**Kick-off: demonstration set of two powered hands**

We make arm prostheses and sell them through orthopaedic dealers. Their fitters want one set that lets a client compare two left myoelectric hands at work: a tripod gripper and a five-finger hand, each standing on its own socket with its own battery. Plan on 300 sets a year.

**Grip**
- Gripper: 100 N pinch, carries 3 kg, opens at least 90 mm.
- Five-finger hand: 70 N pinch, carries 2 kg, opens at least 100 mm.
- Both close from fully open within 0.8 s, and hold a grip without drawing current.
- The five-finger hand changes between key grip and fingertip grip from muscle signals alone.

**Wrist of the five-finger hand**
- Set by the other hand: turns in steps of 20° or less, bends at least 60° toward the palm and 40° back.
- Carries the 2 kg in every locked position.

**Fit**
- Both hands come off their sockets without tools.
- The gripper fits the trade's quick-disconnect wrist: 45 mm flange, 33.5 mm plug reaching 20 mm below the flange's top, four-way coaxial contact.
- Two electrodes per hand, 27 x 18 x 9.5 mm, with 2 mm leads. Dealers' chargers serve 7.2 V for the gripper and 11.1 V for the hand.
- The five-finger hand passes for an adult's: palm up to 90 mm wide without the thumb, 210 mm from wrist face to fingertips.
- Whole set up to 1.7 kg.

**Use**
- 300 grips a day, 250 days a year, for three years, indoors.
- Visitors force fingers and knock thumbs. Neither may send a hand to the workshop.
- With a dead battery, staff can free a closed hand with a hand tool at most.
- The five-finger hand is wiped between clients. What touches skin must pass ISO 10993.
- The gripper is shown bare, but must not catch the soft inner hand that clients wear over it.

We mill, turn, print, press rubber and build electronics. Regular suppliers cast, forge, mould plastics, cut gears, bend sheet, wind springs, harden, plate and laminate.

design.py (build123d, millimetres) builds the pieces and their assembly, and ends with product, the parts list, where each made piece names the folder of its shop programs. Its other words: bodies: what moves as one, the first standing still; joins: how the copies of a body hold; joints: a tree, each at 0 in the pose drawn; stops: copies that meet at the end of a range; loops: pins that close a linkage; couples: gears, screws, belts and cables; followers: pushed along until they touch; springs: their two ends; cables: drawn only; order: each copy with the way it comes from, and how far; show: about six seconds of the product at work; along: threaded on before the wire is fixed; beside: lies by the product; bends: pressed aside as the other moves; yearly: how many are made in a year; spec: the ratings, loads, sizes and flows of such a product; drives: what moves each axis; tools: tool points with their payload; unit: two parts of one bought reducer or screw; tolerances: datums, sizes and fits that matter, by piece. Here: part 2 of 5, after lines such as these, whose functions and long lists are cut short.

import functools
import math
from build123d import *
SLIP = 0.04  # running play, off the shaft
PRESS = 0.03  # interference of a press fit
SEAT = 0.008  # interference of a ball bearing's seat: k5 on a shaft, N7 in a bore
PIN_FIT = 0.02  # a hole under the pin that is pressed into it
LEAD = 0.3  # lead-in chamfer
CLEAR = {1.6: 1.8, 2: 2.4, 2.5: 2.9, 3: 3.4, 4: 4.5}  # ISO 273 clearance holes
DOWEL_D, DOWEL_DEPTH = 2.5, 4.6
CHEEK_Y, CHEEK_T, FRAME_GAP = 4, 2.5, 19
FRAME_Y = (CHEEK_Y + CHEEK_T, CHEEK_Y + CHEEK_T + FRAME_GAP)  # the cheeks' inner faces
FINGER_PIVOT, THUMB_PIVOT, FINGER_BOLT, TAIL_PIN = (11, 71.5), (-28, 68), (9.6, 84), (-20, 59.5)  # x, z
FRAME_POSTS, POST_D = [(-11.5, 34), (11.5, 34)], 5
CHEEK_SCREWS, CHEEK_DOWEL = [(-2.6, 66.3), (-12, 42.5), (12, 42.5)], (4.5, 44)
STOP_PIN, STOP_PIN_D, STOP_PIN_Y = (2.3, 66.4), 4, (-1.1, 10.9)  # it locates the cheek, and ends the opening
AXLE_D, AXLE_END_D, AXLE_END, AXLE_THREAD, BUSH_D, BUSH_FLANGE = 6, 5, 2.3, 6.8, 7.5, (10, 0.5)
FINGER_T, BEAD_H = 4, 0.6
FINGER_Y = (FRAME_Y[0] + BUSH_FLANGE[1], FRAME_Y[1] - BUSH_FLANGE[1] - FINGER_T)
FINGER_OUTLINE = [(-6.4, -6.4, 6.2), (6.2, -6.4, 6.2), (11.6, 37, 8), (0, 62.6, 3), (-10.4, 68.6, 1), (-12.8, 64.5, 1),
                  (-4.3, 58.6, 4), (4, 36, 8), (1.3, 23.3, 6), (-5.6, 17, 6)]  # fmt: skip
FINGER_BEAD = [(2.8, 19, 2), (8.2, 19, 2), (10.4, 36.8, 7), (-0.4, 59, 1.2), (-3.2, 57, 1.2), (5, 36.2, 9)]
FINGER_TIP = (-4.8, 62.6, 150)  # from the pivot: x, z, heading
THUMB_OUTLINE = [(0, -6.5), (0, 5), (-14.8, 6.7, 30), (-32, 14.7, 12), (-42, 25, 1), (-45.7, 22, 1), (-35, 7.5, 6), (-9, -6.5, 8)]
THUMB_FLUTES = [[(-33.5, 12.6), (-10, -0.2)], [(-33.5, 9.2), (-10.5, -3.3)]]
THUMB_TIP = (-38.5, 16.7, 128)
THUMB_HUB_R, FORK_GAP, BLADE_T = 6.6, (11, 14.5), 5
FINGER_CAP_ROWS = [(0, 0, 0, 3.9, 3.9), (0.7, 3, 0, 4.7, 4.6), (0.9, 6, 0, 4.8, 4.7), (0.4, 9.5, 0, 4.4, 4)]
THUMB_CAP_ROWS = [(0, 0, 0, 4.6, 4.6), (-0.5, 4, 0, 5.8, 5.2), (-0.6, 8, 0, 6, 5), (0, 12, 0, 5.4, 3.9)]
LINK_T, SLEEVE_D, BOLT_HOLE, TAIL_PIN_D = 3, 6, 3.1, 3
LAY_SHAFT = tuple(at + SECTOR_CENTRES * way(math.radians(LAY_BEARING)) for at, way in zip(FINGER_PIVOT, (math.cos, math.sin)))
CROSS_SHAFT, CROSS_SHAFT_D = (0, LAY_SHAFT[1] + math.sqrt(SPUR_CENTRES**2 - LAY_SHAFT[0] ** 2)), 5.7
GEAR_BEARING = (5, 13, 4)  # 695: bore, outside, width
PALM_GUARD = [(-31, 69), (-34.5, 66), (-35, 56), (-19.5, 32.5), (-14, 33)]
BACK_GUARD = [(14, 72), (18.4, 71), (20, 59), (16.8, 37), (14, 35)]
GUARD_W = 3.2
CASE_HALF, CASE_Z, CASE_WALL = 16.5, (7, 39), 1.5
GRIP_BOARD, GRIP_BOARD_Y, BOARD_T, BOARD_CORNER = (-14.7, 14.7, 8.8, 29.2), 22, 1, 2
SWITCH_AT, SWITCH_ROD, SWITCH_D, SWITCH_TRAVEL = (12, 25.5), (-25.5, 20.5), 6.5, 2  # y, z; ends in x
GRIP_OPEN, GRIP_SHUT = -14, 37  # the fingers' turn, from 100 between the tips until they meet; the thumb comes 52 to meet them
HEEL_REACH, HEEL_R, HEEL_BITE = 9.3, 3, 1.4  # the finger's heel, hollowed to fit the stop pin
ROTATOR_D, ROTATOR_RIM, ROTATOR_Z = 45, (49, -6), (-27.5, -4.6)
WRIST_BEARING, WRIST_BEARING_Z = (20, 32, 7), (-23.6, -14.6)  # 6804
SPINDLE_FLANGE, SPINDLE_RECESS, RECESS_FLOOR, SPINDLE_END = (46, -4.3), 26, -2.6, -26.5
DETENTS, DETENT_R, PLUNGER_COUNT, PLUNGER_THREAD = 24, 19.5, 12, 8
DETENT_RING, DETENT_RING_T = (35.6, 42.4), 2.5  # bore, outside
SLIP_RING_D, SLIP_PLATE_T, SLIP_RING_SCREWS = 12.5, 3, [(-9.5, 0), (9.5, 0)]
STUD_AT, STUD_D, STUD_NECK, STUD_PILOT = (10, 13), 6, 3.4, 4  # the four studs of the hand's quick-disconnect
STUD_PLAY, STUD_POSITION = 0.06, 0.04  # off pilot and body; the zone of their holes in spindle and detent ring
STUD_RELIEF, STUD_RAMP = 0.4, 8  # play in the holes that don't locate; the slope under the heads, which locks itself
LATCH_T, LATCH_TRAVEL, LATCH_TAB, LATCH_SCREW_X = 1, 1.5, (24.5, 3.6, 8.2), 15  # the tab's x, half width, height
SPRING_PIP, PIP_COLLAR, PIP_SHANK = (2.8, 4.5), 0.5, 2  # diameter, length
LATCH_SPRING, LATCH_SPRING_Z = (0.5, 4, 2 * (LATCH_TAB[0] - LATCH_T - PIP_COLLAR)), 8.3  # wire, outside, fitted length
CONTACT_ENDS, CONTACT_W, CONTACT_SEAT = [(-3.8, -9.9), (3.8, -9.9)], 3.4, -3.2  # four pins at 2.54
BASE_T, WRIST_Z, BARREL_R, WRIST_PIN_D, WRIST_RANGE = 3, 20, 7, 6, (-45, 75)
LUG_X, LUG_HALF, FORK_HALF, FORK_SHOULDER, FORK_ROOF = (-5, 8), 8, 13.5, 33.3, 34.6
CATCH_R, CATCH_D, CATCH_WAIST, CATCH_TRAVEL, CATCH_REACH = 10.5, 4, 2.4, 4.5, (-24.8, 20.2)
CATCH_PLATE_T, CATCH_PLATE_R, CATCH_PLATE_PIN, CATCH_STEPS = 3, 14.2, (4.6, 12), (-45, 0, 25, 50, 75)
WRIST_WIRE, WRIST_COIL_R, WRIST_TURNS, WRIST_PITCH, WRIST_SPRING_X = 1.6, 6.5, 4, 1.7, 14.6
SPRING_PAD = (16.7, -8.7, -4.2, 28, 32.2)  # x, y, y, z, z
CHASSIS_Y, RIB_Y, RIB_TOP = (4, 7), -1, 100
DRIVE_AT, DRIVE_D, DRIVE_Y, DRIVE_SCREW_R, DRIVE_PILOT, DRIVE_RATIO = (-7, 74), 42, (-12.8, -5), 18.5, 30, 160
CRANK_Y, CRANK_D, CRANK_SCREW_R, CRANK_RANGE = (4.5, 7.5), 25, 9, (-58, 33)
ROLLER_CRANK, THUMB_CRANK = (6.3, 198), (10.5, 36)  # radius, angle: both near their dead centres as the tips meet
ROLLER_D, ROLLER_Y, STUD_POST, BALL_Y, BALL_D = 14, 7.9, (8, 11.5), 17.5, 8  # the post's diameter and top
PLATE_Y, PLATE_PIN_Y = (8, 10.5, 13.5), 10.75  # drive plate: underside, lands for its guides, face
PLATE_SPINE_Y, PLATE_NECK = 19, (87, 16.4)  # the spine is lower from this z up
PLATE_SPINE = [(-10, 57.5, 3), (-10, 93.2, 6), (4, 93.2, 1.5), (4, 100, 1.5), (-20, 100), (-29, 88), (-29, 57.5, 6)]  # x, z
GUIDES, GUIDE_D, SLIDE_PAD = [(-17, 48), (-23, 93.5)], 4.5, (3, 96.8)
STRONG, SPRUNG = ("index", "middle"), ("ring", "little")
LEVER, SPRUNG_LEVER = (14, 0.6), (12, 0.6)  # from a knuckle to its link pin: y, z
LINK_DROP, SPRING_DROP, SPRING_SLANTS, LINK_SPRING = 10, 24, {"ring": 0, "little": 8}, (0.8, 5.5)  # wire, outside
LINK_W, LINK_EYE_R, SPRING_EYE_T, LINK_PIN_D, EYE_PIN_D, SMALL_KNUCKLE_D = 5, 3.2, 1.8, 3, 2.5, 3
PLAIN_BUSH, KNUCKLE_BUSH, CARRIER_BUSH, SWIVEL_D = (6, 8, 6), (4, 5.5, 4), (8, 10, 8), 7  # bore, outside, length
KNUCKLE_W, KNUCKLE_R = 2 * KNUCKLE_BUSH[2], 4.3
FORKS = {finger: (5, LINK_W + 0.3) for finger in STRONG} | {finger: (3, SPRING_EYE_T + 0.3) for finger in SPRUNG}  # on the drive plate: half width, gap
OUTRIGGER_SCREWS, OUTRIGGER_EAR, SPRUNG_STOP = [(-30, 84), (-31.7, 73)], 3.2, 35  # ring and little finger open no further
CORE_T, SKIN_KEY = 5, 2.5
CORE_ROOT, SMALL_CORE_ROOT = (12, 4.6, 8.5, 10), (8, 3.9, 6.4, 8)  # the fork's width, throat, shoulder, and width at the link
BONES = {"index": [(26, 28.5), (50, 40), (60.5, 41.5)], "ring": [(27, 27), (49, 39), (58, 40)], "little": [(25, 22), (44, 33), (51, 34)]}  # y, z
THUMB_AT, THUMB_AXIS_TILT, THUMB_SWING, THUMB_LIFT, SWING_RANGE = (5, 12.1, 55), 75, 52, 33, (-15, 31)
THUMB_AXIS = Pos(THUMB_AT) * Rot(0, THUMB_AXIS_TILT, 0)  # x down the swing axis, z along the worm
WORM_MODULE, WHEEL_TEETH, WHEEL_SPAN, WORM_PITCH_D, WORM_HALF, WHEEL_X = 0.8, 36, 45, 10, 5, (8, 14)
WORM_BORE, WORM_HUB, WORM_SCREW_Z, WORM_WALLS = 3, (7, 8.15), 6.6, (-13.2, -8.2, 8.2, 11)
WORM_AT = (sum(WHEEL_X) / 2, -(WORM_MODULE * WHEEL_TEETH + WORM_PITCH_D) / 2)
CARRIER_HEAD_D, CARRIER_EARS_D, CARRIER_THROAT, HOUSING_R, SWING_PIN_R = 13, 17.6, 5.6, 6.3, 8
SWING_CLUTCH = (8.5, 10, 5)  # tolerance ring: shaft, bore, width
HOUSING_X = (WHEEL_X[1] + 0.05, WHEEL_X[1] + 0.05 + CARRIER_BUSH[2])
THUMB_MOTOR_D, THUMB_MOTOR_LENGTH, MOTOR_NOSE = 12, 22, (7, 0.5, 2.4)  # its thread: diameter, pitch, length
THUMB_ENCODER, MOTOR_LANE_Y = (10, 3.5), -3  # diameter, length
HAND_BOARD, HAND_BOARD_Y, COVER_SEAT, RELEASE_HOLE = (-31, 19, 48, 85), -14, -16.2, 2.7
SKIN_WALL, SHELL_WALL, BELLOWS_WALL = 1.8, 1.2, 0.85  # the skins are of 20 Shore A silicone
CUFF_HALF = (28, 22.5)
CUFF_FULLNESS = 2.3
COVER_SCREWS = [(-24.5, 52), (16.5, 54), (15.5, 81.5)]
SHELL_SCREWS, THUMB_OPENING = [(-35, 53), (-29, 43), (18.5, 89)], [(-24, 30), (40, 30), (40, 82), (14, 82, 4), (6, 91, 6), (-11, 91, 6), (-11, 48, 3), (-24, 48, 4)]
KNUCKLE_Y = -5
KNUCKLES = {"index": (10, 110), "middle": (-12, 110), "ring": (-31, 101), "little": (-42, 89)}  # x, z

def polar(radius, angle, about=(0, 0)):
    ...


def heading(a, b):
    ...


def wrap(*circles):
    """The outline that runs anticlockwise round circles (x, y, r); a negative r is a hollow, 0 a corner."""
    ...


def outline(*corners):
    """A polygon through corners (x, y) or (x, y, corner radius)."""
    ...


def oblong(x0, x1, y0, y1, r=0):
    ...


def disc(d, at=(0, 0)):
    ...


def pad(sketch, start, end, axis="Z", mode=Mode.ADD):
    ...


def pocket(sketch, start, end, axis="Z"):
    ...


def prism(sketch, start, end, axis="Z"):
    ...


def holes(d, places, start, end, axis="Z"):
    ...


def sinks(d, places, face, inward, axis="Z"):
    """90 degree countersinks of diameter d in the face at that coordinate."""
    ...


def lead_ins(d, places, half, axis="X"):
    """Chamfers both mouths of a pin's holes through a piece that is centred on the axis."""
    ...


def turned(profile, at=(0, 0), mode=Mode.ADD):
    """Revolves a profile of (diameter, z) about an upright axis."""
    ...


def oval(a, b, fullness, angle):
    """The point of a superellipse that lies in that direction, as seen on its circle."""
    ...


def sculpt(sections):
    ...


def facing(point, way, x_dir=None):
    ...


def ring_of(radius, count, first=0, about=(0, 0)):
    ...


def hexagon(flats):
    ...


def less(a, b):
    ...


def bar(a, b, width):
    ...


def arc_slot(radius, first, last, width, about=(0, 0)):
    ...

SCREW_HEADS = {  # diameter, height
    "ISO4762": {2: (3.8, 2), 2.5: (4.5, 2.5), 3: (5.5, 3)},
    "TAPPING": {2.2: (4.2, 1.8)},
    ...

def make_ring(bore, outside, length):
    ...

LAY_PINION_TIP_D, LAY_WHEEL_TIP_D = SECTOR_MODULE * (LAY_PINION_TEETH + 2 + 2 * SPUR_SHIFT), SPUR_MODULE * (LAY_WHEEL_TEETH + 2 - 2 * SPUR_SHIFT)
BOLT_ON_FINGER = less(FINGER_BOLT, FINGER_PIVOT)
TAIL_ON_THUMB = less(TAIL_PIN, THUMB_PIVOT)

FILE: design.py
def make_cheek():
    with BuildPart() as cheek:
        pad(wrap((*FRAME_POSTS[0], 3.6), (*FRAME_POSTS[1], 4), (*FINGER_PIVOT, 4.6), (5, 66, 10), (-14, 85.5, -16), (*THUMB_PIVOT, 4.6)), 0, CHEEK_T)
        holes(AXLE_END_D, [FINGER_PIVOT, THUMB_PIVOT], 0, CHEEK_T)
        holes(GEAR_BEARING[1] - SEAT, [CROSS_SHAFT], 0, CHEEK_T)
        holes(KNUCKLE_BUSH[1], [LAY_SHAFT], 0, CHEEK_T)
        holes(CLEAR[2.5], FRAME_POSTS + CHEEK_SCREWS, 0, CHEEK_T)
        holes(STOP_PIN_D + PIN_FIT, [STOP_PIN], 0, CHEEK_T)
        holes(DOWEL_D + 0.1, [CHEEK_DOWEL], 0, CHEEK_T)  # it only clocks the cheek
    return cheek.part


AXLE_HALF = [(AXLE_D - SLIP, FRAME_GAP / 2), (AXLE_END_D - 0.02, FRAME_GAP / 2), (AXLE_END_D - 0.02, FRAME_GAP / 2 + AXLE_END - LEAD),
             (AXLE_END_D - 2 * LEAD, FRAME_GAP / 2 + AXLE_END), (0, FRAME_GAP / 2 + AXLE_END)]  # fmt: skip


def make_axle():
    end = FRAME_GAP / 2 + AXLE_END
    with BuildPart() as axle:
        turned([(d, -z) for d, z in AXLE_HALF[::-1]] + AXLE_HALF)
        for d, depth in ((3, AXLE_THREAD), (2.5, AXLE_THREAD + 1)):
            pocket(disc(d), -end, depth - end)
            pocket(disc(d), end - depth, end)
    return axle.part


AXLE_BUSH = [(AXLE_D, 0.12 - BUSH_FLANGE[1]), (BUSH_FLANGE[0], 0.12 - BUSH_FLANGE[1]), (BUSH_FLANGE[0], 0), (BUSH_D + PRESS, 0),
             (BUSH_D + PRESS, FINGER_T - 0.5), (BUSH_D - 0.4, FINGER_T - 0.1), (AXLE_D, FINGER_T - 0.1)]  # fmt: skip


def make_axle_bush():
    with BuildPart() as bush:
        turned(AXLE_BUSH)
    return bush.part


def make_gripper_finger():
    stop, bearing = math.dist(FINGER_PIVOT, STOP_PIN), heading(FINGER_PIVOT, STOP_PIN) - GRIP_OPEN
    apart = HEEL_R + STOP_PIN_D / 2 - HEEL_BITE
    ahead = math.degrees(math.acos((stop**2 + HEEL_REACH**2 - apart**2) / (2 * stop * HEEL_REACH)))
    heel = wrap((0, 0, 4.4), (*polar(HEEL_REACH, bearing + ahead), HEEL_R)) - disc(STOP_PIN_D + SLIP, polar(stop, bearing))
    with BuildPart() as finger:
        pad(outline(*FINGER_OUTLINE) + heel, 0, FINGER_T)
        pad(outline(*FINGER_BEAD), -BEAD_H, FINGER_T + BEAD_H)
        levels = finger.edges().group_by(Axis.Z)
        chamfer(levels[0] + levels[-1], BEAD_H - 0.1)
        holes(BUSH_D, [(0, 0)], 0, FINGER_T)
        holes(BOLT_HOLE, [BOLT_ON_FINGER], 0, FINGER_T)
    return finger.part


THUMB_BACK = FINGER_Y[1] + FINGER_T  # y of the thumb's own z = 0
THUMB_LEVELS = [THUMB_BACK - y for y in (FORK_GAP[1] + BLADE_T, FORK_GAP[1], FORK_GAP[0], FINGER_Y[0])]
FORK_FLOOR, FLUTE_W, FLUTE_DEPTH = 4.4, 2.2, 1


def make_gripper_thumb():
    blade_back, blade_front, gap_front, front = THUMB_LEVELS
    with BuildPart() as thumb:
        pad(disc(BUSH_FLANGE[0] + 0.5), 0, blade_back)
        pad(wrap((0, 0, THUMB_HUB_R), (*TAIL_ON_THUMB, 3.3)), blade_back, front)
        pad(outline(*THUMB_OUTLINE), blade_back, blade_front)
        pocket(oblong(-15, 15, -15, FORK_FLOOR), blade_front, gap_front)
        for flute in THUMB_FLUTES:
            pocket(bar(*flute, FLUTE_W), blade_front - FLUTE_DEPTH, blade_front)
            pocket(bar(*flute, FLUTE_W), blade_back, blade_back + FLUTE_DEPTH)
        holes(BUSH_D, [(0, 0)], 0, front)
        holes(TAIL_PIN_D - PIN_FIT, [TAIL_ON_THUMB], 0, front)
    return thumb.part


def tip_place(tip, z):
    """From a cap to its digit: the cap's z runs along the tip, its x across the digit."""
    return facing((*tip[:2], z), (*polar(1, tip[2]), 0), (0, 0, -1))


FINGER_CAP, THUMB_CAP = tip_place(FINGER_TIP, FINGER_T / 2), tip_place(THUMB_TIP, sum(THUMB_LEVELS[:2]) / 2)


def cap_body(rows):
    return sculpt([digit_section(row, (0, 0), 0, 2.6) for row in tip_rows(rows)])


def finger_tang():
    return FINGER_CAP.inverse() * prism(outline(*FINGER_OUTLINE), 0, FINGER_T)


def thumb_tang():
    return THUMB_CAP.inverse() * prism(outline(*THUMB_OUTLINE), *THUMB_LEVELS[:2])


def make_finger_cap():
    with BuildPart() as cap:
        add(cap_body(FINGER_CAP_ROWS))
        add(finger_tang(), mode=Mode.SUBTRACT)
    return cap.part


def make_thumb_cap():
    with BuildPart() as cap:
        add(cap_body(THUMB_CAP_ROWS))
        add(thumb_tang(), mode=Mode.SUBTRACT)
    return cap.part


LINK_LENGTH = math.dist(TAIL_PIN, FINGER_BOLT)


def make_coupling_link():
    with BuildPart() as link:
        pad(wrap((0, 0, 3), (LINK_LENGTH / 2, -62.3, -60), (LINK_LENGTH, 0, 4.4), (LINK_LENGTH / 2, 62.3, -60)), 0, LINK_T)
        holes(TAIL_PIN_D + 0.03, [(0, 0)], 0, LINK_T)
        holes(SLEEVE_D, [(LINK_LENGTH, 0)], 0, LINK_T)
    return link.part


def make_link_sleeve():
    with BuildPart() as sleeve:
        pad(disc(SLEEVE_D - SLIP) - disc(BOLT_HOLE), 0, FORK_GAP[1] - FORK_GAP[0])
        chamfer(sleeve.edges().group_by(Axis.Z)[-1].sort_by(SortBy.LENGTH)[-1], LEAD)
    return sleeve.part


def guard(path, pivot, post):
    """A strap that keeps the inner hand out of the linkage, with an eye on an axle and one on a frame post."""
    sides = [[], []]
    for k, point in enumerate(path):
        way = heading(path[max(k - 1, 0)], point) if k else heading(point, path[1])
        bend = (heading(point, path[k + 1]) - way + 180) % 360 - 180 if k < len(path) - 1 else 0
        for side, hand in zip(sides, (-1, 1)):
            corner = polar(hand * GUARD_W / 2 / math.cos(math.radians(bend / 2)), way + bend / 2 + 90, point)
            side.append((*corner, (3 - hand * math.copysign(GUARD_W / 2, bend)) * (abs(bend) > 1)))
    with BuildPart() as strap:
        pad(outline(*sides[0], *sides[1][::-1]) + disc(8.4, pivot) + disc(7.6, post), 0, LINK_T)
        holes(AXLE_D + 0.1, [pivot], 0, LINK_T)
        holes(POST_D - PRESS, [post], 0, LINK_T)
    return strap.part


def make_palm_guard():
    return guard(PALM_GUARD, THUMB_PIVOT, FRAME_POSTS[0])


def make_back_guard():
    return guard(BACK_GUARD, FINGER_PIVOT, FRAME_POSTS[1])


# ---- Gripper: electronics
LID_Y = FRAME_Y[1] - CASE_WALL
PLUG_Z, CASE_WINDOWS = 15, [(-1, 10.6), (1, 6.6)]  # the plugs go in from the sides: side, height
KNOB_X = -SWITCH_TRAVEL / 2
LID_TOP, LID_SCREW, ROD_STOP, ROD_STOP_Y = 31.2, (0, 5), (9.5, SWITCH_AT[1] - 2.9), 16.8


def make_board_case():
    x0, x1, z0, z1 = GRIP_BOARD
    with BuildPart() as case:
        pad(oblong(-CASE_HALF, CASE_HALF, *CASE_Z, 3.5), FRAME_Y[0] + 0.1, LID_Y, "Y")
        fillet(case.edges().group_by(Axis.Y)[0], 1)
        pad(oblong(-CASE_HALF, CASE_HALF, *CASE_Z, 3.5) - oblong(-20, 20, 0, LID_TOP + 0.3), LID_Y, FRAME_Y[1] - 0.1, "Y")
        pad(bar(LID_SCREW, (0, CASE_Z[0]), 5), LID_Y - 7, LID_Y, "Y")
        pocket(oblong(x0 + 0.5, x1 - 0.5, z0 + 0.5, z1, 1.5), FRAME_Y[0] + CASE_WALL, LID_Y, "Y")
        pocket(oblong(x0 - 0.2, x1 + 0.2, z0 - 0.2, z1 + 0.2, 2), GRIP_BOARD_Y - BOARD_T, LID_Y, "Y")  # the board's seat
        pad(oblong(ROD_STOP[0] - 3, x1, ROD_STOP[1] - 2.7, z1 + 0.5), FRAME_Y[0] + CASE_WALL, ROD_STOP_Y, "Y")  # holds the rod's stop pin
        for side in (-1, 1):
            pocket(Pos(side * 13, 0) * oblong(-5.8, 5.8, z1 - 1, CASE_Z[1]), *FORK_GAP, "Y")  # for the guards' eyes
        pocket(oblong(-7.4, 7.4, LID_TOP + CASE_WALL, CASE_Z[1] + 2, 1) + disc(LAY_WHEEL_TIP_D + 0.8, LAY_SHAFT), *FRAME_Y, "Y")  # for the lay wheel
        holes(POST_D + 0.3, FRAME_POSTS, *FRAME_Y, "Y")
        holes(DOWEL_D - 0.08, [ROD_STOP], FRAME_Y[0], ROD_STOP_Y, "Y")
        holes(1.7, [LID_SCREW], LID_Y - 7, LID_Y, "Y")
        holes(SWITCH_D + 0.3, [SWITCH_AT], -CASE_HALF, CASE_HALF, "X")
        for side, height in CASE_WINDOWS:
            window = oblong(GRIP_BOARD_Y - BOARD_T - 6, GRIP_BOARD_Y - BOARD_T, PLUG_Z - height / 2, PLUG_Z + height / 2)
            pocket(window, *sorted((0, side * CASE_HALF)), "X")
    return case.part


def make_case_lid():
    """Its top edge tucks under the rear cheek; with its one screw out it tilts off."""
    x0, x1, z0, z1 = GRIP_BOARD
    plate = oblong(-CASE_HALF, CASE_HALF, *CASE_Z, 3.5) - oblong(-20, 20, LID_TOP, CASE_Z[1]) + bar(LID_SCREW, (0, CASE_Z[0]), 5)
    with BuildPart() as lid:
        pad(plate, LID_Y, FRAME_Y[1] - 0.1, "Y")
        pad(oblong(x0, x1, z0, z1, 2) - oblong(x0 + 1, x1 - 1, z0 + 1, z1 - 1, 1), GRIP_BOARD_Y, LID_Y, "Y")  # rim that holds the board down
        holes(2.5, [LID_SCREW], LID_Y, FRAME_Y[1], "Y")
    return lid.part


def make_frame_post():
    return make_ring(2.5, POST_D, FRAME_GAP)


def make_grip_board():
    with BuildPart() as board:
        pad(oblong(*GRIP_BOARD, BOARD_CORNER), 0, BOARD_T)
    return board.part


SWITCH_GROOVE = (3, 1.6)  # diameter, width
STOP_GROOVE = (ROD_STOP[0] - DOWEL_D / 2 - SWITCH_TRAVEL, ROD_STOP[0] + DOWEL_D / 2)


def make_switch_rod():
    with BuildPart() as rod:
        pad(disc(SWITCH_D), *SWITCH_ROD)
        chamfer(rod.edges().filter_by(GeomType.CIRCLE), 0.5)
        pocket(disc(SWITCH_D) - disc(SWITCH_GROOVE[0]), KNOB_X - SWITCH_GROOVE[1] / 2, KNOB_X + SWITCH_GROOVE[1] / 2)  # takes the switch's knob
        pocket(disc(SWITCH_D) - disc(SWITCH_GROOVE[0]), *STOP_GROOVE)  # the stop pin in it keeps a knock off the switch
    return rod.part


def make_switch_body():
    with BuildPart() as body:
        pad(oblong(-4.3, 4.3, -1.8, 1.8), 0, 3.5)
        pocket(oblong(-1.5 - SWITCH_TRAVEL / 2, 1.5 + SWITCH_TRAVEL / 2, -1.3, 1.3), 1, 3)
        pocket(oblong(-0.8 - SWITCH_TRAVEL / 2, 0.8 + SWITCH_TRAVEL / 2, -0.8, 0.8), 3, 3.5)
    return body.part


def make_switch_knob():
    with BuildPart() as knob:
        pad(oblong(-1.5, 1.5, -1.27, 1.27), 1.03, 2.97)
        pad(oblong(-0.75, 0.75, -0.75, 0.75), 2.97, 7.3)
    return knob.part


# ---- Five-finger hand: wrist
SLIP_PLATE_SCREWS, STUDS = ring_of(DETENT_R, 3, 60), [(i * STUD_AT[0], j * STUD_AT[1]) for i in (1, -1) for j in (1, -1)]
SLIP_PLATE_Z = ROTATOR_Z[0] - SLIP_PLATE_T
LATCH_SCREWS, LATCH_SHOULDER = ring_of(LATCH_SCREW_X, 2), (3.5, 1.2)  # DIN 923: diameter, length
SPRING_HEADS, SPRING_FEET = ([(side * x, -WRIST_COIL_R) for side in (1, -1)] for x in (WRIST_SPRING_X, WRIST_SPRING_X + WRIST_TURNS * WRIST_PITCH))
WRIST_PIN_LENGTH = 45
DETENT_RING_Z = SPINDLE_FLANGE[1] - DETENT_RING_T
DETENT_ROOM, DETENT_FLOOR = DETENT_RING[1] + 0.8, DETENT_RING_Z - 0.3
PLUNGERS, PLUNGER_Z = ring_of(DETENT_R, PLUNGER_COUNT, 360 / DETENTS), DETENT_FLOOR + 0.03  # each is screwed in until its ball bears in a seat
ROTATOR_HOLLOWS = [at for k, at in enumerate(ring_of(DETENT_R, PLUNGER_COUNT, 60)) if k % 4]  # they lighten the housing
CIRCLIP = (19, 24, 1.2)  # DIN 471, 20 mm shaft: groove, outside, thickness
ROTATOR_OUTSIDE = [(ROTATOR_D - 1, ROTATOR_Z[0]), (ROTATOR_D, ROTATOR_Z[0] + 0.5), (ROTATOR_D, ROTATOR_RIM[1]), ROTATOR_RIM,
                   (ROTATOR_RIM[0], ROTATOR_Z[1] - 0.5), (ROTATOR_RIM[0] - 1, ROTATOR_Z[1])]  # fmt: skip
ROTATOR_BORE = [(DETENT_ROOM, ROTATOR_Z[1]), (DETENT_ROOM, DETENT_FLOOR), (33, DETENT_FLOOR), (WRIST_BEARING[1] - SEAT, DETENT_FLOOR - 0.5),
                (WRIST_BEARING[1] - SEAT, WRIST_BEARING_Z[1]), (29, WRIST_BEARING_Z[1]),
                (29, WRIST_BEARING_Z[0] + WRIST_BEARING[2]), (WRIST_BEARING[1] - SEAT, WRIST_BEARING_Z[0] + WRIST_BEARING[2]),
                (WRIST_BEARING[1] - SEAT, ROTATOR_Z[0] + 0.5), (33, ROTATOR_Z[0])]  # fmt: skip


def make_rotator_housing():
    with BuildPart() as housing:
        turned(ROTATOR_OUTSIDE + ROTATOR_BORE)
        holes(4, PLUNGERS, ROTATOR_Z[0], DETENT_FLOOR)  # M4, for the ball plungers
        holes(4.2, PLUNGERS + ROTATOR_HOLLOWS, ROTATOR_Z[0], DETENT_FLOOR - PLUNGER_THREAD)
        holes(2.5, SLIP_PLATE_SCREWS, ROTATOR_Z[0], ROTATOR_Z[0] + 5)
        holes(2.05, SLIP_PLATE_SCREWS, ROTATOR_Z[0], ROTATOR_Z[0] + 6)
    return housing.part


SPINDLE_OUTSIDE = [(19, SPINDLE_END), (WRIST_BEARING[0], SPINDLE_END + 0.5), (WRIST_BEARING[0], WRIST_BEARING_Z[1] + WRIST_BEARING[2]),
                   (23, WRIST_BEARING_Z[1] + WRIST_BEARING[2]), (23, SPINDLE_FLANGE[1]), SPINDLE_FLANGE, (SPINDLE_FLANGE[0], 0)]  # fmt: skip
SPINDLE_BORE = [(SPINDLE_RECESS + 2 * LEAD, 0), (SPINDLE_RECESS, -LEAD), (SPINDLE_RECESS, RECESS_FLOOR), (5.5, RECESS_FLOOR), (5.5, -7), (14, -7), (14, SPINDLE_END)]
DETENT_SEAT, CIRCLIP_GROOVE = 2.1, (WRIST_BEARING_Z[0] - 1.3, WRIST_BEARING_Z[0])


def make_wrist_spindle():
    with BuildPart() as spindle:
        turned(SPINDLE_OUTSIDE + SPINDLE_BORE)
        pocket(disc(21) - disc(CIRCLIP[0]), *CIRCLIP_GROOVE)
        holes(STUD_PILOT, STUDS, SPINDLE_FLANGE[1], 0)
        pocket(bar(*CONTACT_ENDS, CONTACT_W + 0.1), CONTACT_SEAT, 0)
    return spindle.part


def detent_ring_outline():
    bore, outside = DETENT_RING
    window = disc(bore) - [disc(STUD_D, at) for at in STUDS]
    return disc(outside) - window.fillet_2d(2, window.vertices().filter_by(lambda corner: abs(corner.Y) > 1 and corner.center().length > bore / 2 - 0.01))


def make_detent_ring():
    """The plungers' hardened track. The four studs screw into its lobes, and clamp it under the spindle's flange."""
    with BuildPart() as ring:
        pad(detent_ring_outline(), 0, DETENT_RING_T)
        sinks(DETENT_SEAT, ring_of(DETENT_R, DETENTS), 0, 1)
        holes(3, STUDS, 0, DETENT_RING_T)
    return ring.part


def make_plunger_body():
    with BuildPart() as body:
        turned([(0, -9), (3.4, -9), (4, -8.7), (4, -0.3), (3.4, 0), (2.47, 0), (2.47, -0.15), (2.6, -0.15), (2.6, -5.5), (0, -5.5)])
        pocket(oblong(-3, 3, -0.3, 0.3), -9, -8.3)
    return body.part


def make_plunger_ball():
    with BuildPart() as ball:
        with Locations((0, 0, -0.45)):
            Sphere(1.25)
    return ball.part


def make_slip_ring_plate():
    with BuildPart() as plate:
        pad(wrap(*[(*at, 2.9) for at in SLIP_PLATE_SCREWS]), 0, SLIP_PLATE_T)
        holes(SLIP_RING_D + 0.3, [(0, 0)], 0, SLIP_PLATE_T)
        holes(CLEAR[2.5], SLIP_PLATE_SCREWS, 0, SLIP_PLATE_T)
        holes(2.5, SLIP_RING_SCREWS, 0, SLIP_PLATE_T)
    return plate.part


def make_slip_ring():
    with BuildPart() as capsule:
        pad(disc(24), -2, 0)
        pad(disc(SLIP_RING_D), 0, 18)
        pocket(disc(5.5), 4, 18)
        holes(CLEAR[2.5], SLIP_RING_SCREWS, -2, 0)
    return capsule.part


def base_outline(grow=0):
    half = [size - SKIN_WALL - 0.03 + grow for size in CUFF_HALF]
    return Face(Wire([Edge.make_spline([Vector(oval(*half, CUFF_FULLNESS, 11.25 * k)) for k in range(32)], periodic=True)]))


# The hand is pushed on to four studs, whose cones press two latches inward. Both tabs must be squeezed, through the cuff, to take it off.
# Each stud stands on a pilot in a reamed hole. One locates the hand, the one across from it clocks it in a slot, and the other two only hold it down.
STUD_HEAD, STUD_TOP, STUD_KEY, PILOT_END = BASE_T + LATCH_T + 0.1, 7.4, (1.5, 2), SPINDLE_FLANGE[1] + 1  # the key's flats and depth
STUD_RAMP_TOP = STUD_HEAD + (STUD_D - STUD_NECK) / 2 * math.tan(math.radians(STUD_RAMP))
STUD_GROOVES = [(2.3, PILOT_END - 0.9, PILOT_END), (STUD_NECK, STUD_HEAD - 1.3, STUD_HEAD)]  # the thread's relief; the latch's
WRIST_STUD = [(0, DETENT_RING_Z), (2.4, DETENT_RING_Z), (3, DETENT_RING_Z + LEAD), (3, PILOT_END), (STUD_PILOT - 2 * LEAD, PILOT_END), (STUD_PILOT - STUD_PLAY, PILOT_END + LEAD),
              (STUD_PILOT - STUD_PLAY, 0), (STUD_D - STUD_PLAY, 0), (STUD_D - STUD_PLAY, 5), (2.6, STUD_TOP), (0, STUD_TOP)]  # fmt: skip


def make_wrist_stud():
    with BuildPart() as stud:
        turned(WRIST_STUD)
        for d, start, end in STUD_GROOVES:
            pocket(disc(STUD_D) - disc(d), start, end)
        turned([(STUD_NECK, STUD_HEAD), (STUD_D, STUD_HEAD), (STUD_D, STUD_RAMP_TOP)], mode=Mode.SUBTRACT)
        pocket(hexagon(STUD_KEY[0] + 0.04), STUD_TOP - STUD_KEY[1], STUD_TOP)
    return stud.part


def latch_outline(end):
    """Its two arms slide along the lug; the tongue ends at this x."""
    half, heel, back = LATCH_TAB[1], LUG_X[1] + LATCH_TRAVEL + 0.3, STUD_AT[0] + 6.2
    side = [(end, half, 0), (back, half, 1), (back, STUD_AT[1] + 4.6, 4), (4, STUD_AT[1] + 4.6, 3), (4, LUG_HALF + 0.15, 1), (heel, LUG_HALF + 0.15, 0.2)]
    eyes = [disc(STUD_NECK + 2 * LATCH_TRAVEL + 0.1, (x + LATCH_TRAVEL, y)) for x, y in STUDS[:2]]
    slot = bar(LATCH_SCREWS[0], (LATCH_SCREW_X + LATCH_TRAVEL, 0), LATCH_SHOULDER[0] + 0.1)
    return outline(*side, *[(x, -y, r) for x, y, r in side[::-1]]) - eyes - slot

def make_latch():
    x, half, high = LATCH_TAB
    tab = outline((x - 3, 0), (x, 0, 2 * LATCH_T), (x, high), (x - LATCH_T, high), (x - LATCH_T, LATCH_T, LATCH_T), (x - 3, LATCH_T))
    with BuildPart() as latch:
        pad(latch_outline(x - 3), 0, LATCH_T)
        pad(tab, -half, half, "Y")
        holes(PIP_SHANK, [(0, LATCH_SPRING_Z - BASE_T)], x - LATCH_T, x, "X")
    return latch.part


PIP_END = PIP_COLLAR + SPRING_PIP[1]
PIP = [(0, -LATCH_T), (PIP_SHANK - 0.3, -LATCH_T), (PIP_SHANK + PRESS, 0.2 - LATCH_T), (PIP_SHANK + PRESS, 0), (LATCH_SPRING[1] + 0.4, 0), (LATCH_SPRING[1] + 0.4, PIP_COLLAR),
       (SPRING_PIP[0], PIP_COLLAR), (SPRING_PIP[0], PIP_END - 1), (SPRING_PIP[0] - 1, PIP_END), (0, PIP_END)]  # fmt: skip


def make_spring_pip():
    """Pressed into a latch's tab, it stands three coils deep in the spring's end."""
    with BuildPart() as pip:
        turned(PIP)
    return pip.part


def make_latch_screw():
    d, high = LATCH_SHOULDER
    with BuildPart() as screw:
        turned([(0, -2.8), (2.5, -2.8), (2.5, 0), (d, 0), (d, high), (5.5, high), (5.5, high + 1.5), (0, high + 1.5)])
        pocket(oblong(-3, 3, -0.3, 0.3), high + 0.7, high + 1.5)
    return screw.part


def make_latch_spring():
    wire, outside, length = LATCH_SPRING
    return make_ring(outside - 2 * wire, outside, length)


def make_contact_block(start, end):
    """The pad's block stands into the base's slot, so the hand goes on one way only."""
    with BuildPart() as block:
        pad(bar(*CONTACT_ENDS, CONTACT_W), start, end)
    return block.part


def make_wrist_base():
    with BuildPart() as base:
        pad(base_outline(), 0, BASE_T)
        pad(disc(SPINDLE_RECESS - 0.6) - oblong(-6.2, 6.2, -15, CONTACT_ENDS[0][1] + CONTACT_W / 2 + 0.3, 1.6), -0.8, 0)
        pad(wrap((-LUG_HALF, BASE_T, 0), (LUG_HALF, BASE_T, 0), (0, WRIST_Z, LUG_HALF)), *LUG_X, "X")
        holes(PLAIN_BUSH[1], [(0, WRIST_Z)], *LUG_X, "X")
        holes(LATCH_SPRING[1] + 0.4, [(0, LATCH_SPRING_Z)], *LUG_X, "X")
        holes(DOWEL_D - PIN_FIT, [CATCH_PLATE_PIN], *LUG_X, "X")
        holes(STUD_D, STUDS[:1], 0, BASE_T)
        holes(STUD_D + STUD_RELIEF, STUDS[1:3], 0, BASE_T)
        pocket(bar(*ring_of(STUD_RELIEF, 2, heading(STUDS[3], STUDS[0]), STUDS[3]), STUD_D), 0, BASE_T)
        holes(2.5, LATCH_SCREWS, 0, BASE_T)
        pocket(bar(*CONTACT_ENDS, CONTACT_W + 0.1), -1, BASE_T)
        holes(WRIST_WIRE + 0.1, SPRING_FEET, 0, BASE_T)
    return base.part


CATCH_HOLES = [polar(CATCH_R, 90 - step, (0, WRIST_Z)) for step in CATCH_STEPS]


def catch_plate_blank():
    track = arc_slot(CATCH_R, 90 - WRIST_RANGE[1], 90 - WRIST_RANGE[0], CATCH_WAIST + 0.3, (0, WRIST_Z))
    return wrap((0, LATCH_SPRING_Z, 4.8), (0, WRIST_Z, CATCH_PLATE_R)) - track


def make_catch_plate():
    """Pinned to the lug. Its holes lock the wrist; the bolt's waist runs in the slot between them, whose ends stop it."""
    with BuildPart() as plate:
        pad(catch_plate_blank(), 0, CATCH_PLATE_T)
        holes(CATCH_D + 0.1, CATCH_HOLES, 0, CATCH_PLATE_T)
        holes(WRIST_PIN_D + 0.03, [(0, WRIST_Z)], 0, CATCH_PLATE_T)
        holes(DOWEL_D + PIN_FIT, [CATCH_PLATE_PIN], 0, CATCH_PLATE_T)
        holes(LATCH_SPRING[1] + 0.6, [(0, LATCH_SPRING_Z)], 0, CATCH_PLATE_T)
    return plate.part


# Pushed from the little finger's side the bolt frees the wrist, and pushed from the thumb's side it locks it; a ball plunger keeps it in either place.
CATCH_HEAD, BUTTON_D, CATCH_END, CATCH_DETENT_X = -FORK_HALF - CATCH_TRAVEL, 6, CATCH_REACH[1], (LUG_X[1] + FORK_HALF) / 2
CATCH_BOLT = [(0, CATCH_REACH[0]), (BUTTON_D - 1, CATCH_REACH[0]), (BUTTON_D, CATCH_REACH[0] + 0.5), (BUTTON_D, CATCH_HEAD), (CATCH_D - SLIP, CATCH_HEAD),
              (CATCH_D - SLIP, CATCH_END - LEAD), (CATCH_D - 2 * LEAD, CATCH_END), (0, CATCH_END)]  # fmt: skip
CATCH_GROOVES = [(CATCH_WAIST, LUG_X[0] - CATCH_PLATE_T - CATCH_TRAVEL - 0.5, LUG_X[0] - CATCH_TRAVEL + 0.5),
                 *[(3.3, x - 0.65, x + 0.65) for x in (CATCH_DETENT_X - CATCH_TRAVEL, CATCH_DETENT_X)]]  # fmt: skip
CATCH_CAP = [(CATCH_D, FORK_HALF), (BUTTON_D, FORK_HALF), (BUTTON_D, CATCH_REACH[1] - 0.5), (BUTTON_D - 1, CATCH_REACH[1]), (CATCH_D, CATCH_REACH[1])]


def make_catch_button():
    with BuildPart() as bolt:
        turned(CATCH_BOLT)
        for d, start, end in CATCH_GROOVES:
            pocket(disc(CATCH_D) - disc(d), start, end)
    return bolt.part


def make_catch_cap():
    with BuildPart() as cap:
        turned(CATCH_CAP)
    return cap.part


WRIST_LEGS = (WRIST_Z - 0.3, SPRING_PAD[-1] - WRIST_Z - 1)


def wrist_spring(side):
    length = side * WRIST_TURNS * WRIST_PITCH
    coil = disc(2 * WRIST_COIL_R + WRIST_WIRE) - disc(2 * WRIST_COIL_R - WRIST_WIRE)
    with BuildPart() as spring:
        pad(coil, min(length, 0) - WRIST_WIRE / 2, max(length, 0) + WRIST_WIRE / 2, "X")
        pad(disc(WRIST_WIRE - 0.02, (length, -WRIST_COIL_R)), -WRIST_LEGS[0], 0)
        pad(disc(WRIST_WIRE - 0.02, (0, -WRIST_COIL_R)), 0, WRIST_LEGS[1])
    return spring.part


def make_wrist_spring():
    return wrist_spring(1)


def make_mirrored_wrist_spring():
    return wrist_spring(-1)


# ---- Five-finger hand: main drive
THUMB_PLAN = Pos(THUMB_AT[0], THUMB_AT[2]) * Rot(0, 0, -THUMB_AXIS_TILT)  # from the thumb unit's (x, z) to the hand's
DRIVE_SCREWS = ring_of(DRIVE_SCREW_R, 5, 54, DRIVE_AT)
CRANK_SCREWS = [polar(CRANK_SCREW_R, THUMB_CRANK[1] + angle) for angle in (48, 112, 222, 310)]
CRANK_DOWELS = ring_of(CRANK_SCREW_R, 2, THUMB_CRANK[1] + 80)
CHASSIS_SINKS, STANDOFFS = DRIVE_SCREWS + OUTRIGGER_SCREWS, COVER_SCREWS[::2]
CHASSIS_T = CHASSIS_Y[1] - CHASSIS_Y[0]
SINK_D = SCREW_HEADS["ISO10642"][2.5][0]
PLATE_PINS = {
    finger: (x, z + LEVER[1] - LINK_DROP) if finger in STRONG else (x + SPRING_SLANTS[finger], z + SPRUNG_LEVER[1] - SPRING_DROP)
    for finger, (x, z) in KNUCKLES.items()
}
FORK_INSIDE, WALL_Y, CARRIER_LANE, CLIP_LANE = LUG_X[1] + 0.1, (-12.4, -11), (4.6, 5.2), (4.2, 4.6)  # lanes: half width or width, floor
SWING_PIN = (0, -SWING_PIN_R)


def on_chassis(x, z, r=0):
    return (*tuple((THUMB_PLAN * Pos(x, z)).position)[:2], r)


def make_chassis():
    """Wrist fork, motor plate, thumb bearing and two knuckles in one piece."""
    (index_x, knuckle_z), (middle_x, _), half = KNUCKLES["index"], KNUCKLES["middle"], KNUCKLE_W / 2
    back, front = CHASSIS_Y
    near, near_face, far_face, far = WORM_WALLS
    pad_x, pad_back, pad_front, *pad_z = SPRING_PAD
    fork = [(-FORK_HALF, WRIST_Z), (-FORK_INSIDE, WRIST_Z), (-FORK_INSIDE, FORK_ROOF), (FORK_INSIDE, FORK_ROOF), (FORK_INSIDE, WRIST_Z), (FORK_HALF, WRIST_Z),
            (FORK_HALF, 34.5, 2.1), on_chassis(HOUSING_X[1], HOUSING_R), on_chassis(19, far)]  # fmt: skip
    plate = outline(*fork, on_chassis(8, far, 4), (19.3, 53.5, 2), (16, 60, 6), (16, 76, 6), (22.5, 89.5, 3), (index_x + half, 95, 3), (index_x + half, RIB_TOP),
                    (middle_x - half, RIB_TOP), (-25, 97, 4), (-33.5, 86, 4), (-35.3, 72, 4), (-30, 63, 4), (-38.8, 54, 3), (-31, 39.5, 3), (-FORK_HALF, 38, 3))  # fmt: skip
    thumb_rib = outline(*fork, on_chassis(2, far), on_chassis(2, -19, 2.1), (-FORK_HALF, 46))
    knuckle_rib = outline((middle_x - half, 90), (index_x + half, 86), (index_x + half, RIB_TOP), (middle_x - half, RIB_TOP)) - disc(DRIVE_D + 1, DRIVE_AT)
    foot = front - THUMB_AT[1]
    housing = wrap((foot, -SWING_PIN_R - 2.5, 0), (*SWING_PIN, 2.5), (0, 0, HOUSING_R), (foot, HOUSING_R, 0))
    with BuildPart() as chassis:
        pad(plate, back, front, "Y")
        pad(thumb_rib, RIB_Y, back, "Y")
        pad(knuckle_rib, KNUCKLE_Y - KNUCKLE_R, back, "Y")
        roots = oblong(middle_x, index_x, RIB_TOP, RIB_TOP + 3) - oblong(middle_x + half, index_x - half, RIB_TOP, knuckle_z, 2.1)
        for root in roots.faces():
            pad(root, KNUCKLE_Y - KNUCKLE_R, KNUCKLE_Y + KNUCKLE_R, "Y")
        post = wrap((KNUCKLE_Y - KNUCKLE_R, RIB_TOP, 0), (KNUCKLE_Y + KNUCKLE_R, RIB_TOP, 0), (KNUCKLE_Y, knuckle_z, KNUCKLE_R))
        for x in (index_x, middle_x):
            pad(post - disc(KNUCKLE_BUSH[1], (KNUCKLE_Y, knuckle_z)), x - half, x + half, "X")
        for side in (-1, 1):
            arm = wrap((0, WRIST_Z, BARREL_R), (BARREL_R, FORK_SHOULDER, 0), (-BARREL_R, FORK_SHOULDER, 0))
            pad(arm, *sorted((side * FORK_INSIDE, side * FORK_HALF)), "X")
            pad(oblong(pad_back, pad_front, *pad_z), *sorted((side * (FORK_HALF - 0.5), side * pad_x)), "X")  # takes a spring's leg
        pad(THUMB_PLAN * oblong(2, 17, near, near_face), WALL_Y[0], RIB_Y, "Y")  # two walls take the worm's thrust
        pad(THUMB_PLAN * oblong(2, 19, far_face, far), WALL_Y[1], RIB_Y, "Y")
        pad(wrap((*COVER_SCREWS[1], 2.1), on_chassis(2, far_face), on_chassis(7, far_face), on_chassis(7, far)), HAND_BOARD_Y, back, "Y")
        add(THUMB_AXIS * prism(housing - disc(CARRIER_BUSH[1] - 1) - disc(DOWEL_D - PIN_FIT, SWING_PIN), *HOUSING_X, "X"))
        pocket(THUMB_PLAN * oblong(WHEEL_X[0] - 0.2, HOUSING_X[0], -16, 20, 2.1), RIB_Y - 0.6, front, "Y")  # for the worm wheel
        pocket(THUMB_PLAN * oblong(-40, WHEEL_X[0], -CARRIER_LANE[0], CARRIER_LANE[0]) & oblong(-20, 20, 0, DRIVE_AT[1]), CARRIER_LANE[1], front, "Y")
        pocket(THUMB_PLAN * oblong(HOUSING_X[1], HOUSING_X[1] + CLIP_LANE[0], -7, 10), CLIP_LANE[1], front, "Y")
        lane = [WORM_AT[0] + side * (THUMB_MOTOR_D / 2 + 0.3) for side in (-1, 1)]
        pocket(THUMB_PLAN * oblong(*lane, near - THUMB_MOTOR_LENGTH, near - 1), pad_back, MOTOR_LANE_Y, "Y")  # for the thumb motor
        add(THUMB_AXIS * prism(disc(CARRIER_BUSH[1]), *HOUSING_X, "X"), mode=Mode.SUBTRACT)
        add(THUMB_AXIS * (prism(disc(WORM_BORE, WORM_AT), near, far) + prism(disc(MOTOR_NOSE[0], WORM_AT), near, near + MOTOR_NOSE[2] + 0.8)), mode=Mode.SUBTRACT)
        holes(DRIVE_PILOT + 0.3, [DRIVE_AT], back, front, "Y")  # the countersunk screws centre the drive
        holes(CLEAR[2.5], CHASSIS_SINKS, back, front, "Y")
        sinks(SINK_D, CHASSIS_SINKS, front, -1, "Y")
        holes(3, GUIDES, back, front, "Y")
        holes(3, [SLIDE_PAD], front - 4, front, "Y")
        holes(2.5, SHELL_SCREWS, back, front, "Y")
        holes(2, STANDOFFS, back, front, "Y")
        holes(2, COVER_SCREWS[1:2], HAND_BOARD_Y, HAND_BOARD_Y + 5, "Y")
        holes(1.6, COVER_SCREWS[1:2], HAND_BOARD_Y, HAND_BOARD_Y + 6, "Y")
        holes(WRIST_PIN_D - PIN_FIT, [(0, WRIST_Z)], -FORK_HALF, FORK_HALF, "X")
        sinks(WRIST_PIN_D + 2 * LEAD, [(0, WRIST_Z)], FORK_HALF, -1, "X")
        holes(CATCH_D, [(0, WRIST_Z + CATCH_R)], -FORK_HALF, FORK_HALF, "X")
        holes(4, [(CATCH_DETENT_X, WRIST_Z + CATCH_R)], pad_back, -1, "Y")  # M4, for the ball plunger
        holes(WRIST_WIRE + 0.1, SPRING_HEADS, *pad_z)
    return chassis.part


def make_main_motor():
    back, front = DRIVE_Y
    with BuildPart() as stator:
        pad(disc(DRIVE_D), back, front, "Y")
        pocket(disc(37), back + 2.9, front, "Y")
        holes(4.05, [(0, 0)], back, front, "Y")
    return stator.part


def make_main_rotor():
    """Without power, the cover screws' 1.5 mm key goes through the board into its shaft, and winds the hand open."""
    back, front = DRIVE_Y
    with BuildPart() as rotor:
        pad(disc(36.2), back + 3, front - 0.1, "Y")
        pad(disc(4), back + 0.2, front + 1, "Y")
        pad(disc(5.8), front + 1, front + 4, "Y")  # sun wheel
        pocket(hexagon(1.53), back, back + 3, "Y")
    return rotor.part


def make_reducer():
    with BuildPart() as case:
        pad(disc(DRIVE_D), DRIVE_Y[1], CHASSIS_Y[0], "Y")
        pad(disc(DRIVE_PILOT - SLIP), CHASSIS_Y[0], CRANK_Y[0] - 0.1, "Y")
        pocket(disc(32), DRIVE_Y[1] + 1, CHASSIS_Y[0] - 3, "Y")
        pocket(disc(CRANK_D + 0.05), CHASSIS_Y[0] - 3, CRANK_Y[0], "Y")
        pocket(disc(7), DRIVE_Y[1], 0, "Y")
        holes(2.5, [less(at, DRIVE_AT) for at in DRIVE_SCREWS], CHASSIS_Y[0] - 6, CHASSIS_Y[0], "Y")
    return case.part


def make_reducer_output():
    with BuildPart() as carrier:
        pad(disc(31.6), DRIVE_Y[1] + 1.1, CHASSIS_Y[0] - 3.05, "Y")
        pad(disc(CRANK_D), 0, CRANK_Y[0], "Y")
        pocket(disc(6.2), DRIVE_Y[1], DRIVE_Y[1] + 4.5, "Y")
        holes(2.5, CRANK_SCREWS, CRANK_Y[0] - 6, CRANK_Y[0], "Y")
        holes(DOWEL_D + PIN_FIT, CRANK_DOWELS, CRANK_Y[0] - 3.5, CRANK_Y[0], "Y")
    return carrier.part


CRANK_T, CRANK_PIN_END = CRANK_Y[1] - CRANK_Y[0], ROLLER_Y + PLAIN_BUSH[2] + 0.1


def make_crank():
    """Its z = 0 is the face toward the palm. Two dowels take its torque."""
    pin, post = polar(*ROLLER_CRANK), polar(*THUMB_CRANK)
    with BuildPart() as crank:
        pad(wrap((0, 0, CRANK_D / 2), (*post, STUD_POST[0] / 2)), 0, CRANK_T)
        pad(disc(STUD_POST[0], post), CRANK_Y[1] - STUD_POST[1], 0)
        pad(disc(PLAIN_BUSH[1], pin), CRANK_Y[1] - ROLLER_Y + 0.05, 0)
        pad(disc(PLAIN_BUSH[0] - PIN_FIT, pin), CRANK_Y[1] - CRANK_PIN_END, 0)
        holes(4, [post], CRANK_Y[1] - STUD_POST[1], CRANK_T)
        holes(3, [pin], CRANK_Y[1] - CRANK_PIN_END, 0)
        holes(2.5, [pin], 0, CRANK_T)
        holes(DOWEL_D - PIN_FIT, CRANK_DOWELS, 0, CRANK_T)
        holes(CLEAR[2.5], CRANK_SCREWS, 0, CRANK_T)
        sinks(SINK_D, CRANK_SCREWS, 0, 1)
    return crank.part


def make_roller():
    with BuildPart() as roller:
        pad(disc(ROLLER_D) - disc(PLAIN_BUSH[1]), 0, PLAIN_BUSH[2])
        chamfer(roller.edges().group_by(Axis.Z)[-1].sort_by(SortBy.LENGTH)[-1], LEAD)
    return roller.part


ROLLER_AT, BALL_AT = polar(*ROLLER_CRANK, DRIVE_AT), polar(*THUMB_CRANK, DRIVE_AT)


def plate_lift(turn):
    return polar(ROLLER_CRANK[0], ROLLER_CRANK[1] + turn, DRIVE_AT)[1] - ROLLER_AT[1]


def make_drive_plate():
    """The roller's window is open toward the crank's post, and has both its walls wherever the roller goes."""
    under, land, face = PLATE_Y
    top, ring_top, little_top = (PLATE_PINS[finger][1] + 3 for finger in ("index", "ring", "little"))
    edge = [(-22, 37, 4), (-12, 37, 4), (-12, 56, 4), (-7.5, 60, 2), (-7.5, 91.2, 4.4), (11, 91.2, 4), (15, 96, 3), (15, top, 1), (-17, top, 1),
            (-17, 97.8, 1.1), (-27.5, 97.8, 1), (-27.5, ring_top + 1.5, 1.1), (-29, ring_top, 1.1), (-34, ring_top), (-34, 75, 1), (-30.5, 72.5, 1.1), (-30.5, little_top, 1.1), (-37, little_top),
            (-37, 62, 2), (-32, 58, 3), (-22, 55, 4)]  # fmt: skip
    with BuildPart() as plate:
        pad(outline(*edge), under, face, "Y")
        pad(outline(*edge) & outline(*PLATE_SPINE), face, PLATE_SPINE_Y, "Y")  # the spine round the window bears the stalled motor
        pocket(oblong(-30, 10, PLATE_NECK[0], top), PLATE_NECK[1], PLATE_SPINE_Y, "Y")
        for finger, (x, z) in PLATE_PINS.items():
            half, gap = FORKS[finger]
            pocket(oblong(x - gap / 2, x + gap / 2, z - 3.7 + (finger in SPRUNG) * 0.4, z + 4.5, 1.02), under, PLATE_SPINE_Y, "Y")
            holes((LINK_PIN_D if finger in STRONG else EYE_PIN_D) - PIN_FIT, [(PLATE_PIN_Y, z)], x - half - 0.5, x + half + 0.6, "X")
        pocket(bar((DRIVE_AT[0] - ROLLER_CRANK[0] - 0.3, ROLLER_AT[1]), (0, ROLLER_AT[1]), ROLLER_D + 0.06), under, PLATE_SPINE_Y, "Y")
        for (x, z), run_out in zip(GUIDES, (0, 4)):
            low, high = (z - plate_lift(turn) for turn in CRANK_RANGE)
            pocket(bar((x, low), (x, high + run_out), GUIDE_D), under, face, "Y")  # the lower slot's ends stop the crank
            pocket(oblong(x - 10, x + 3.5, low - 3.5, high + 8, 3.4), land, PLATE_SPINE_Y, "Y")
    return plate.part


PAD_BUTTON = [(0, -3), (2.6, -3), (3 + PIN_FIT, -2.7), (3 + PIN_FIT, 0), (6, 0), (6, PLATE_Y[0] - CHASSIS_Y[1] - 0.05), (0, PLATE_Y[0] - CHASSIS_Y[1] - 0.05)]


def make_slide_pad():
    with BuildPart() as button:
        turned(PAD_BUTTON)
    return button.part


GUIDE_BUSH = [(3.1, 0), (7.5, 0), (7.5, 0.95), (GUIDE_D - 0.06, 0.95), (GUIDE_D - 0.06, 3.55), (3.1, 3.55)]


def make_guide_bush():
    with BuildPart() as bush:
        turned(GUIDE_BUSH)
    return bush.part


LINK_REACH, SPRING_REACH = (KNUCKLE_Y + lever[0] - PLATE_PIN_Y for lever in (LEVER, SPRUNG_LEVER))
LINK_EYES = [(0, 0), (math.hypot(LINK_REACH, LINK_DROP), 0)]


def make_finger_link():
    with BuildPart() as link:
        pad(bar(*LINK_EYES, 2 * LINK_EYE_R), -LINK_W / 2, LINK_W / 2)
        holes(LINK_PIN_D + 0.03, LINK_EYES, -LINK_W / 2, LINK_W / 2)
    return link.part


def make_finger_spring(slant):
    """Close wound, so that it pushes as a rod and gives when it pulls; a flat eye at each end."""
    foot, head = Vector(-0.1 * slant, 0, 4.6), Vector(-0.9 * slant, SPRING_REACH + (0.3 if slant else 2.8), SPRING_DROP - 6)
    wire, outside = LINK_SPRING
    with BuildPart() as spring:
        extrude(Plane(foot, z_dir=head - foot) * (disc(outside) - disc(outside - 2 * wire)), (head - foot).length)
        for x, eye, end in ((0, (0, 0), foot), (-slant, (SPRING_REACH, SPRING_DROP), head)):
            pad(bar(eye, (end.Y, end.Z), 4.6), x - SPRING_EYE_T / 2, x + SPRING_EYE_T / 2, "X")
            holes(EYE_PIN_D + 0.1, [eye], x - 1, x + 1, "X")
    return spring.part


def make_outrigger():
    """Carries the ring and little fingers beside the chassis. Their forks' throats land on its shoulders before their springs are overstretched."""
    (ring_x, ring_z), (little_x, little_z) = KNUCKLES["ring"], KNUCKLES["little"]
    half, eye, (upper, lower) = OUTRIGGER_EAR / 2, 3.4, OUTRIGGER_SCREWS
    plan = wrap((*lower, 3.2), (*upper, 3.2), (ring_x + half + 3, ring_z - 8, -3), (ring_x + half, ring_z + eye, 0), (ring_x - half, ring_z + eye, 0),
                (ring_x - half - 4, little_z - 3, -4), (little_x + half + 1.6, little_z - 5.4, -1.6), (little_x + half, little_z + eye, 0),
                (little_x - half, little_z + eye, 0), (little_x - half + 4, little_z - 7, 4))  # fmt: skip
    shoulder = [polar(out, 180 + SPRUNG_STOP, polar(SMALL_CORE_ROOT[1], 90 + SPRUNG_STOP, (KNUCKLE_Y, 0))) for out in (1, 3)]
    back = shoulder[1][0]
    with BuildPart() as outrigger:
        pad(plan, back, CHASSIS_Y[0], "Y")
        for x, z, foot in ((ring_x, ring_z, back), (little_x, little_z, KNUCKLE_Y - eye + 0.6)):
            ear = wrap((KNUCKLE_Y, z, eye), *[(y, z + rise, 0) for y, rise in shoulder], (foot, z - 13, 0), (CHASSIS_Y[0], z - 13, 0))
            pocket(oblong(-12, 8, z - 13, z + 5) - ear, little_x - half, x + half + 0.2, "X")
            holes(SMALL_KNUCKLE_D + 0.03, [(KNUCKLE_Y, z)], x - 2, x + 2, "X")
        holes(2.5, OUTRIGGER_SCREWS, CHASSIS_Y[0] - 6, CHASSIS_Y[0], "Y")
        holes(2.05, OUTRIGGER_SCREWS, CHASSIS_Y[0] - 7, CHASSIS_Y[0], "Y")
    return outrigger.part


def core_side(bone, throat, lever, pins):
    (y1, z1), (y2, z2), (y3, z3) = bone
    eye, nose = pins[0] / 2 + 2.1, pins[1] * 1.2 - 0.5
    return outline((-eye, -eye - 0.2, eye - 0.1), (lever[0] + nose, lever[1] - nose, nose - 0.2), (lever[0] + nose, lever[1] + nose, nose - 0.2), (lever[0] - 3.4, throat + 1, 1.6),
                   (15.5, 0.58 * z1, 8), (y1 + 2.4, z1 - 3, 10), (y2 + 1, z2 - 3, 15), (y3 + 3, z3 - 2.2, 2),
                   (y3 + 3, z3 + 2.2, 2), (y2 - 1, z2 + 3, 15), (y1 - 2.4, z1 + 3, 15), (11, 0.7 * z1, 15), (-eye, 3.2, 3))  # fmt: skip


def finger_core(bone, root, gap, lever, pins):
    """One curved bone with a forked root, from the knuckle."""
    width, throat, shoulder, narrow = root
    side = core_side(bone, throat, lever, pins)
    with BuildPart() as core:
        pad(side, -CORE_T / 2, CORE_T / 2, "X")
        pad(side & oblong(-10, 20, -10, shoulder), -narrow / 2, narrow / 2, "X")
        pad(side & oblong(-10, 9.5, -10, throat + 1), -width / 2, width / 2, "X")
        pocket(gap, -10, throat)
        holes(SKIN_KEY, bone[:2], -width, width, "X")  # the skin keys through these
        for d, at, over in zip(pins, ((0, 0), lever), (width, narrow)):
            holes(d - PIN_FIT, [at], -width, width, "X")
            lead_ins(d, [at], over / 2)
    return core.part


STRONG_PINS, SPRUNG_PINS = (KNUCKLE_BUSH[0], LINK_PIN_D), (SMALL_KNUCKLE_D, EYE_PIN_D)


def make_finger_core():
    post, link = KNUCKLE_W / 2 + 0.1, FORKS["index"][1] / 2
    return finger_core(BONES["index"], CORE_ROOT, oblong(-post, post, -10, 7.5, 1.6) + oblong(-link, link, 0, 20), LEVER, STRONG_PINS)


def sprung_core(finger):
    half = OUTRIGGER_EAR / 2 + 0.1
    return finger_core(BONES[finger], SMALL_CORE_ROOT, oblong(-half, half, -10, 20), SPRUNG_LEVER, SPRUNG_PINS)


def make_ring_finger_core():
    return sprung_core("ring")


def make_little_finger_core():
    return sprung_core("little")


def make_hand_board():
    with BuildPart() as board:
        pad(oblong(*HAND_BOARD, BOARD_CORNER), 0, BOARD_T)
        holes(2.2, COVER_SCREWS, 0, BOARD_T)
        holes(RELEASE_HOLE, [DRIVE_AT], 0, BOARD_T)  # for the key that winds the hand open
    return board.part


def make_standoff():
    with BuildPart() as standoff:
        pad(outline(*ring_of(2.3, 6)), 0, CHASSIS_Y[0] - HAND_BOARD_Y)
        pad(disc(2), -CHASSIS_T, 0)
        pocket(disc(2), CHASSIS_Y[0] - HAND_BOARD_Y - 5, CHASSIS_Y[0] - HAND_BOARD_Y)
    return standoff.part


# ---- Five-finger hand: thumb
THRUST_WASHER, CARRIER_CLIP = (8.1, 12, 0.5), (7.6, 11, 0.8)  # DIN 471: groove, outside, thickness
CARRIER_GROOVE = (HOUSING_X[1] + THRUST_WASHER[2], HOUSING_X[1] + THRUST_WASHER[2] + 0.9)
CARRIER_END, CARRIER_NOSE, CARRIER_D = CARRIER_GROOVE[1] + 1.5, -4.2, CARRIER_BUSH[0] - PIN_FIT
CARRIER = [(0, CARRIER_NOSE), (10.5, CARRIER_NOSE), (CARRIER_HEAD_D, -2), (CARRIER_HEAD_D, CARRIER_THROAT), (CARRIER_EARS_D, CARRIER_THROAT),
           (CARRIER_EARS_D, WHEEL_X[0]), (SWING_CLUTCH[0], WHEEL_X[0]), (SWING_CLUTCH[0], WHEEL_X[1] - 0.9),
           (CARRIER_D, WHEEL_X[1] - 0.2), (CARRIER_D, CARRIER_END - LEAD), (CARRIER_D - 2 * LEAD, CARRIER_END), (0, CARRIER_END)]  # fmt: skip
WHEEL_TURN, SWING_HALF = 180 + sum(SWING_RANGE) / 2, (SWING_RANGE[1] - SWING_RANGE[0]) / 2
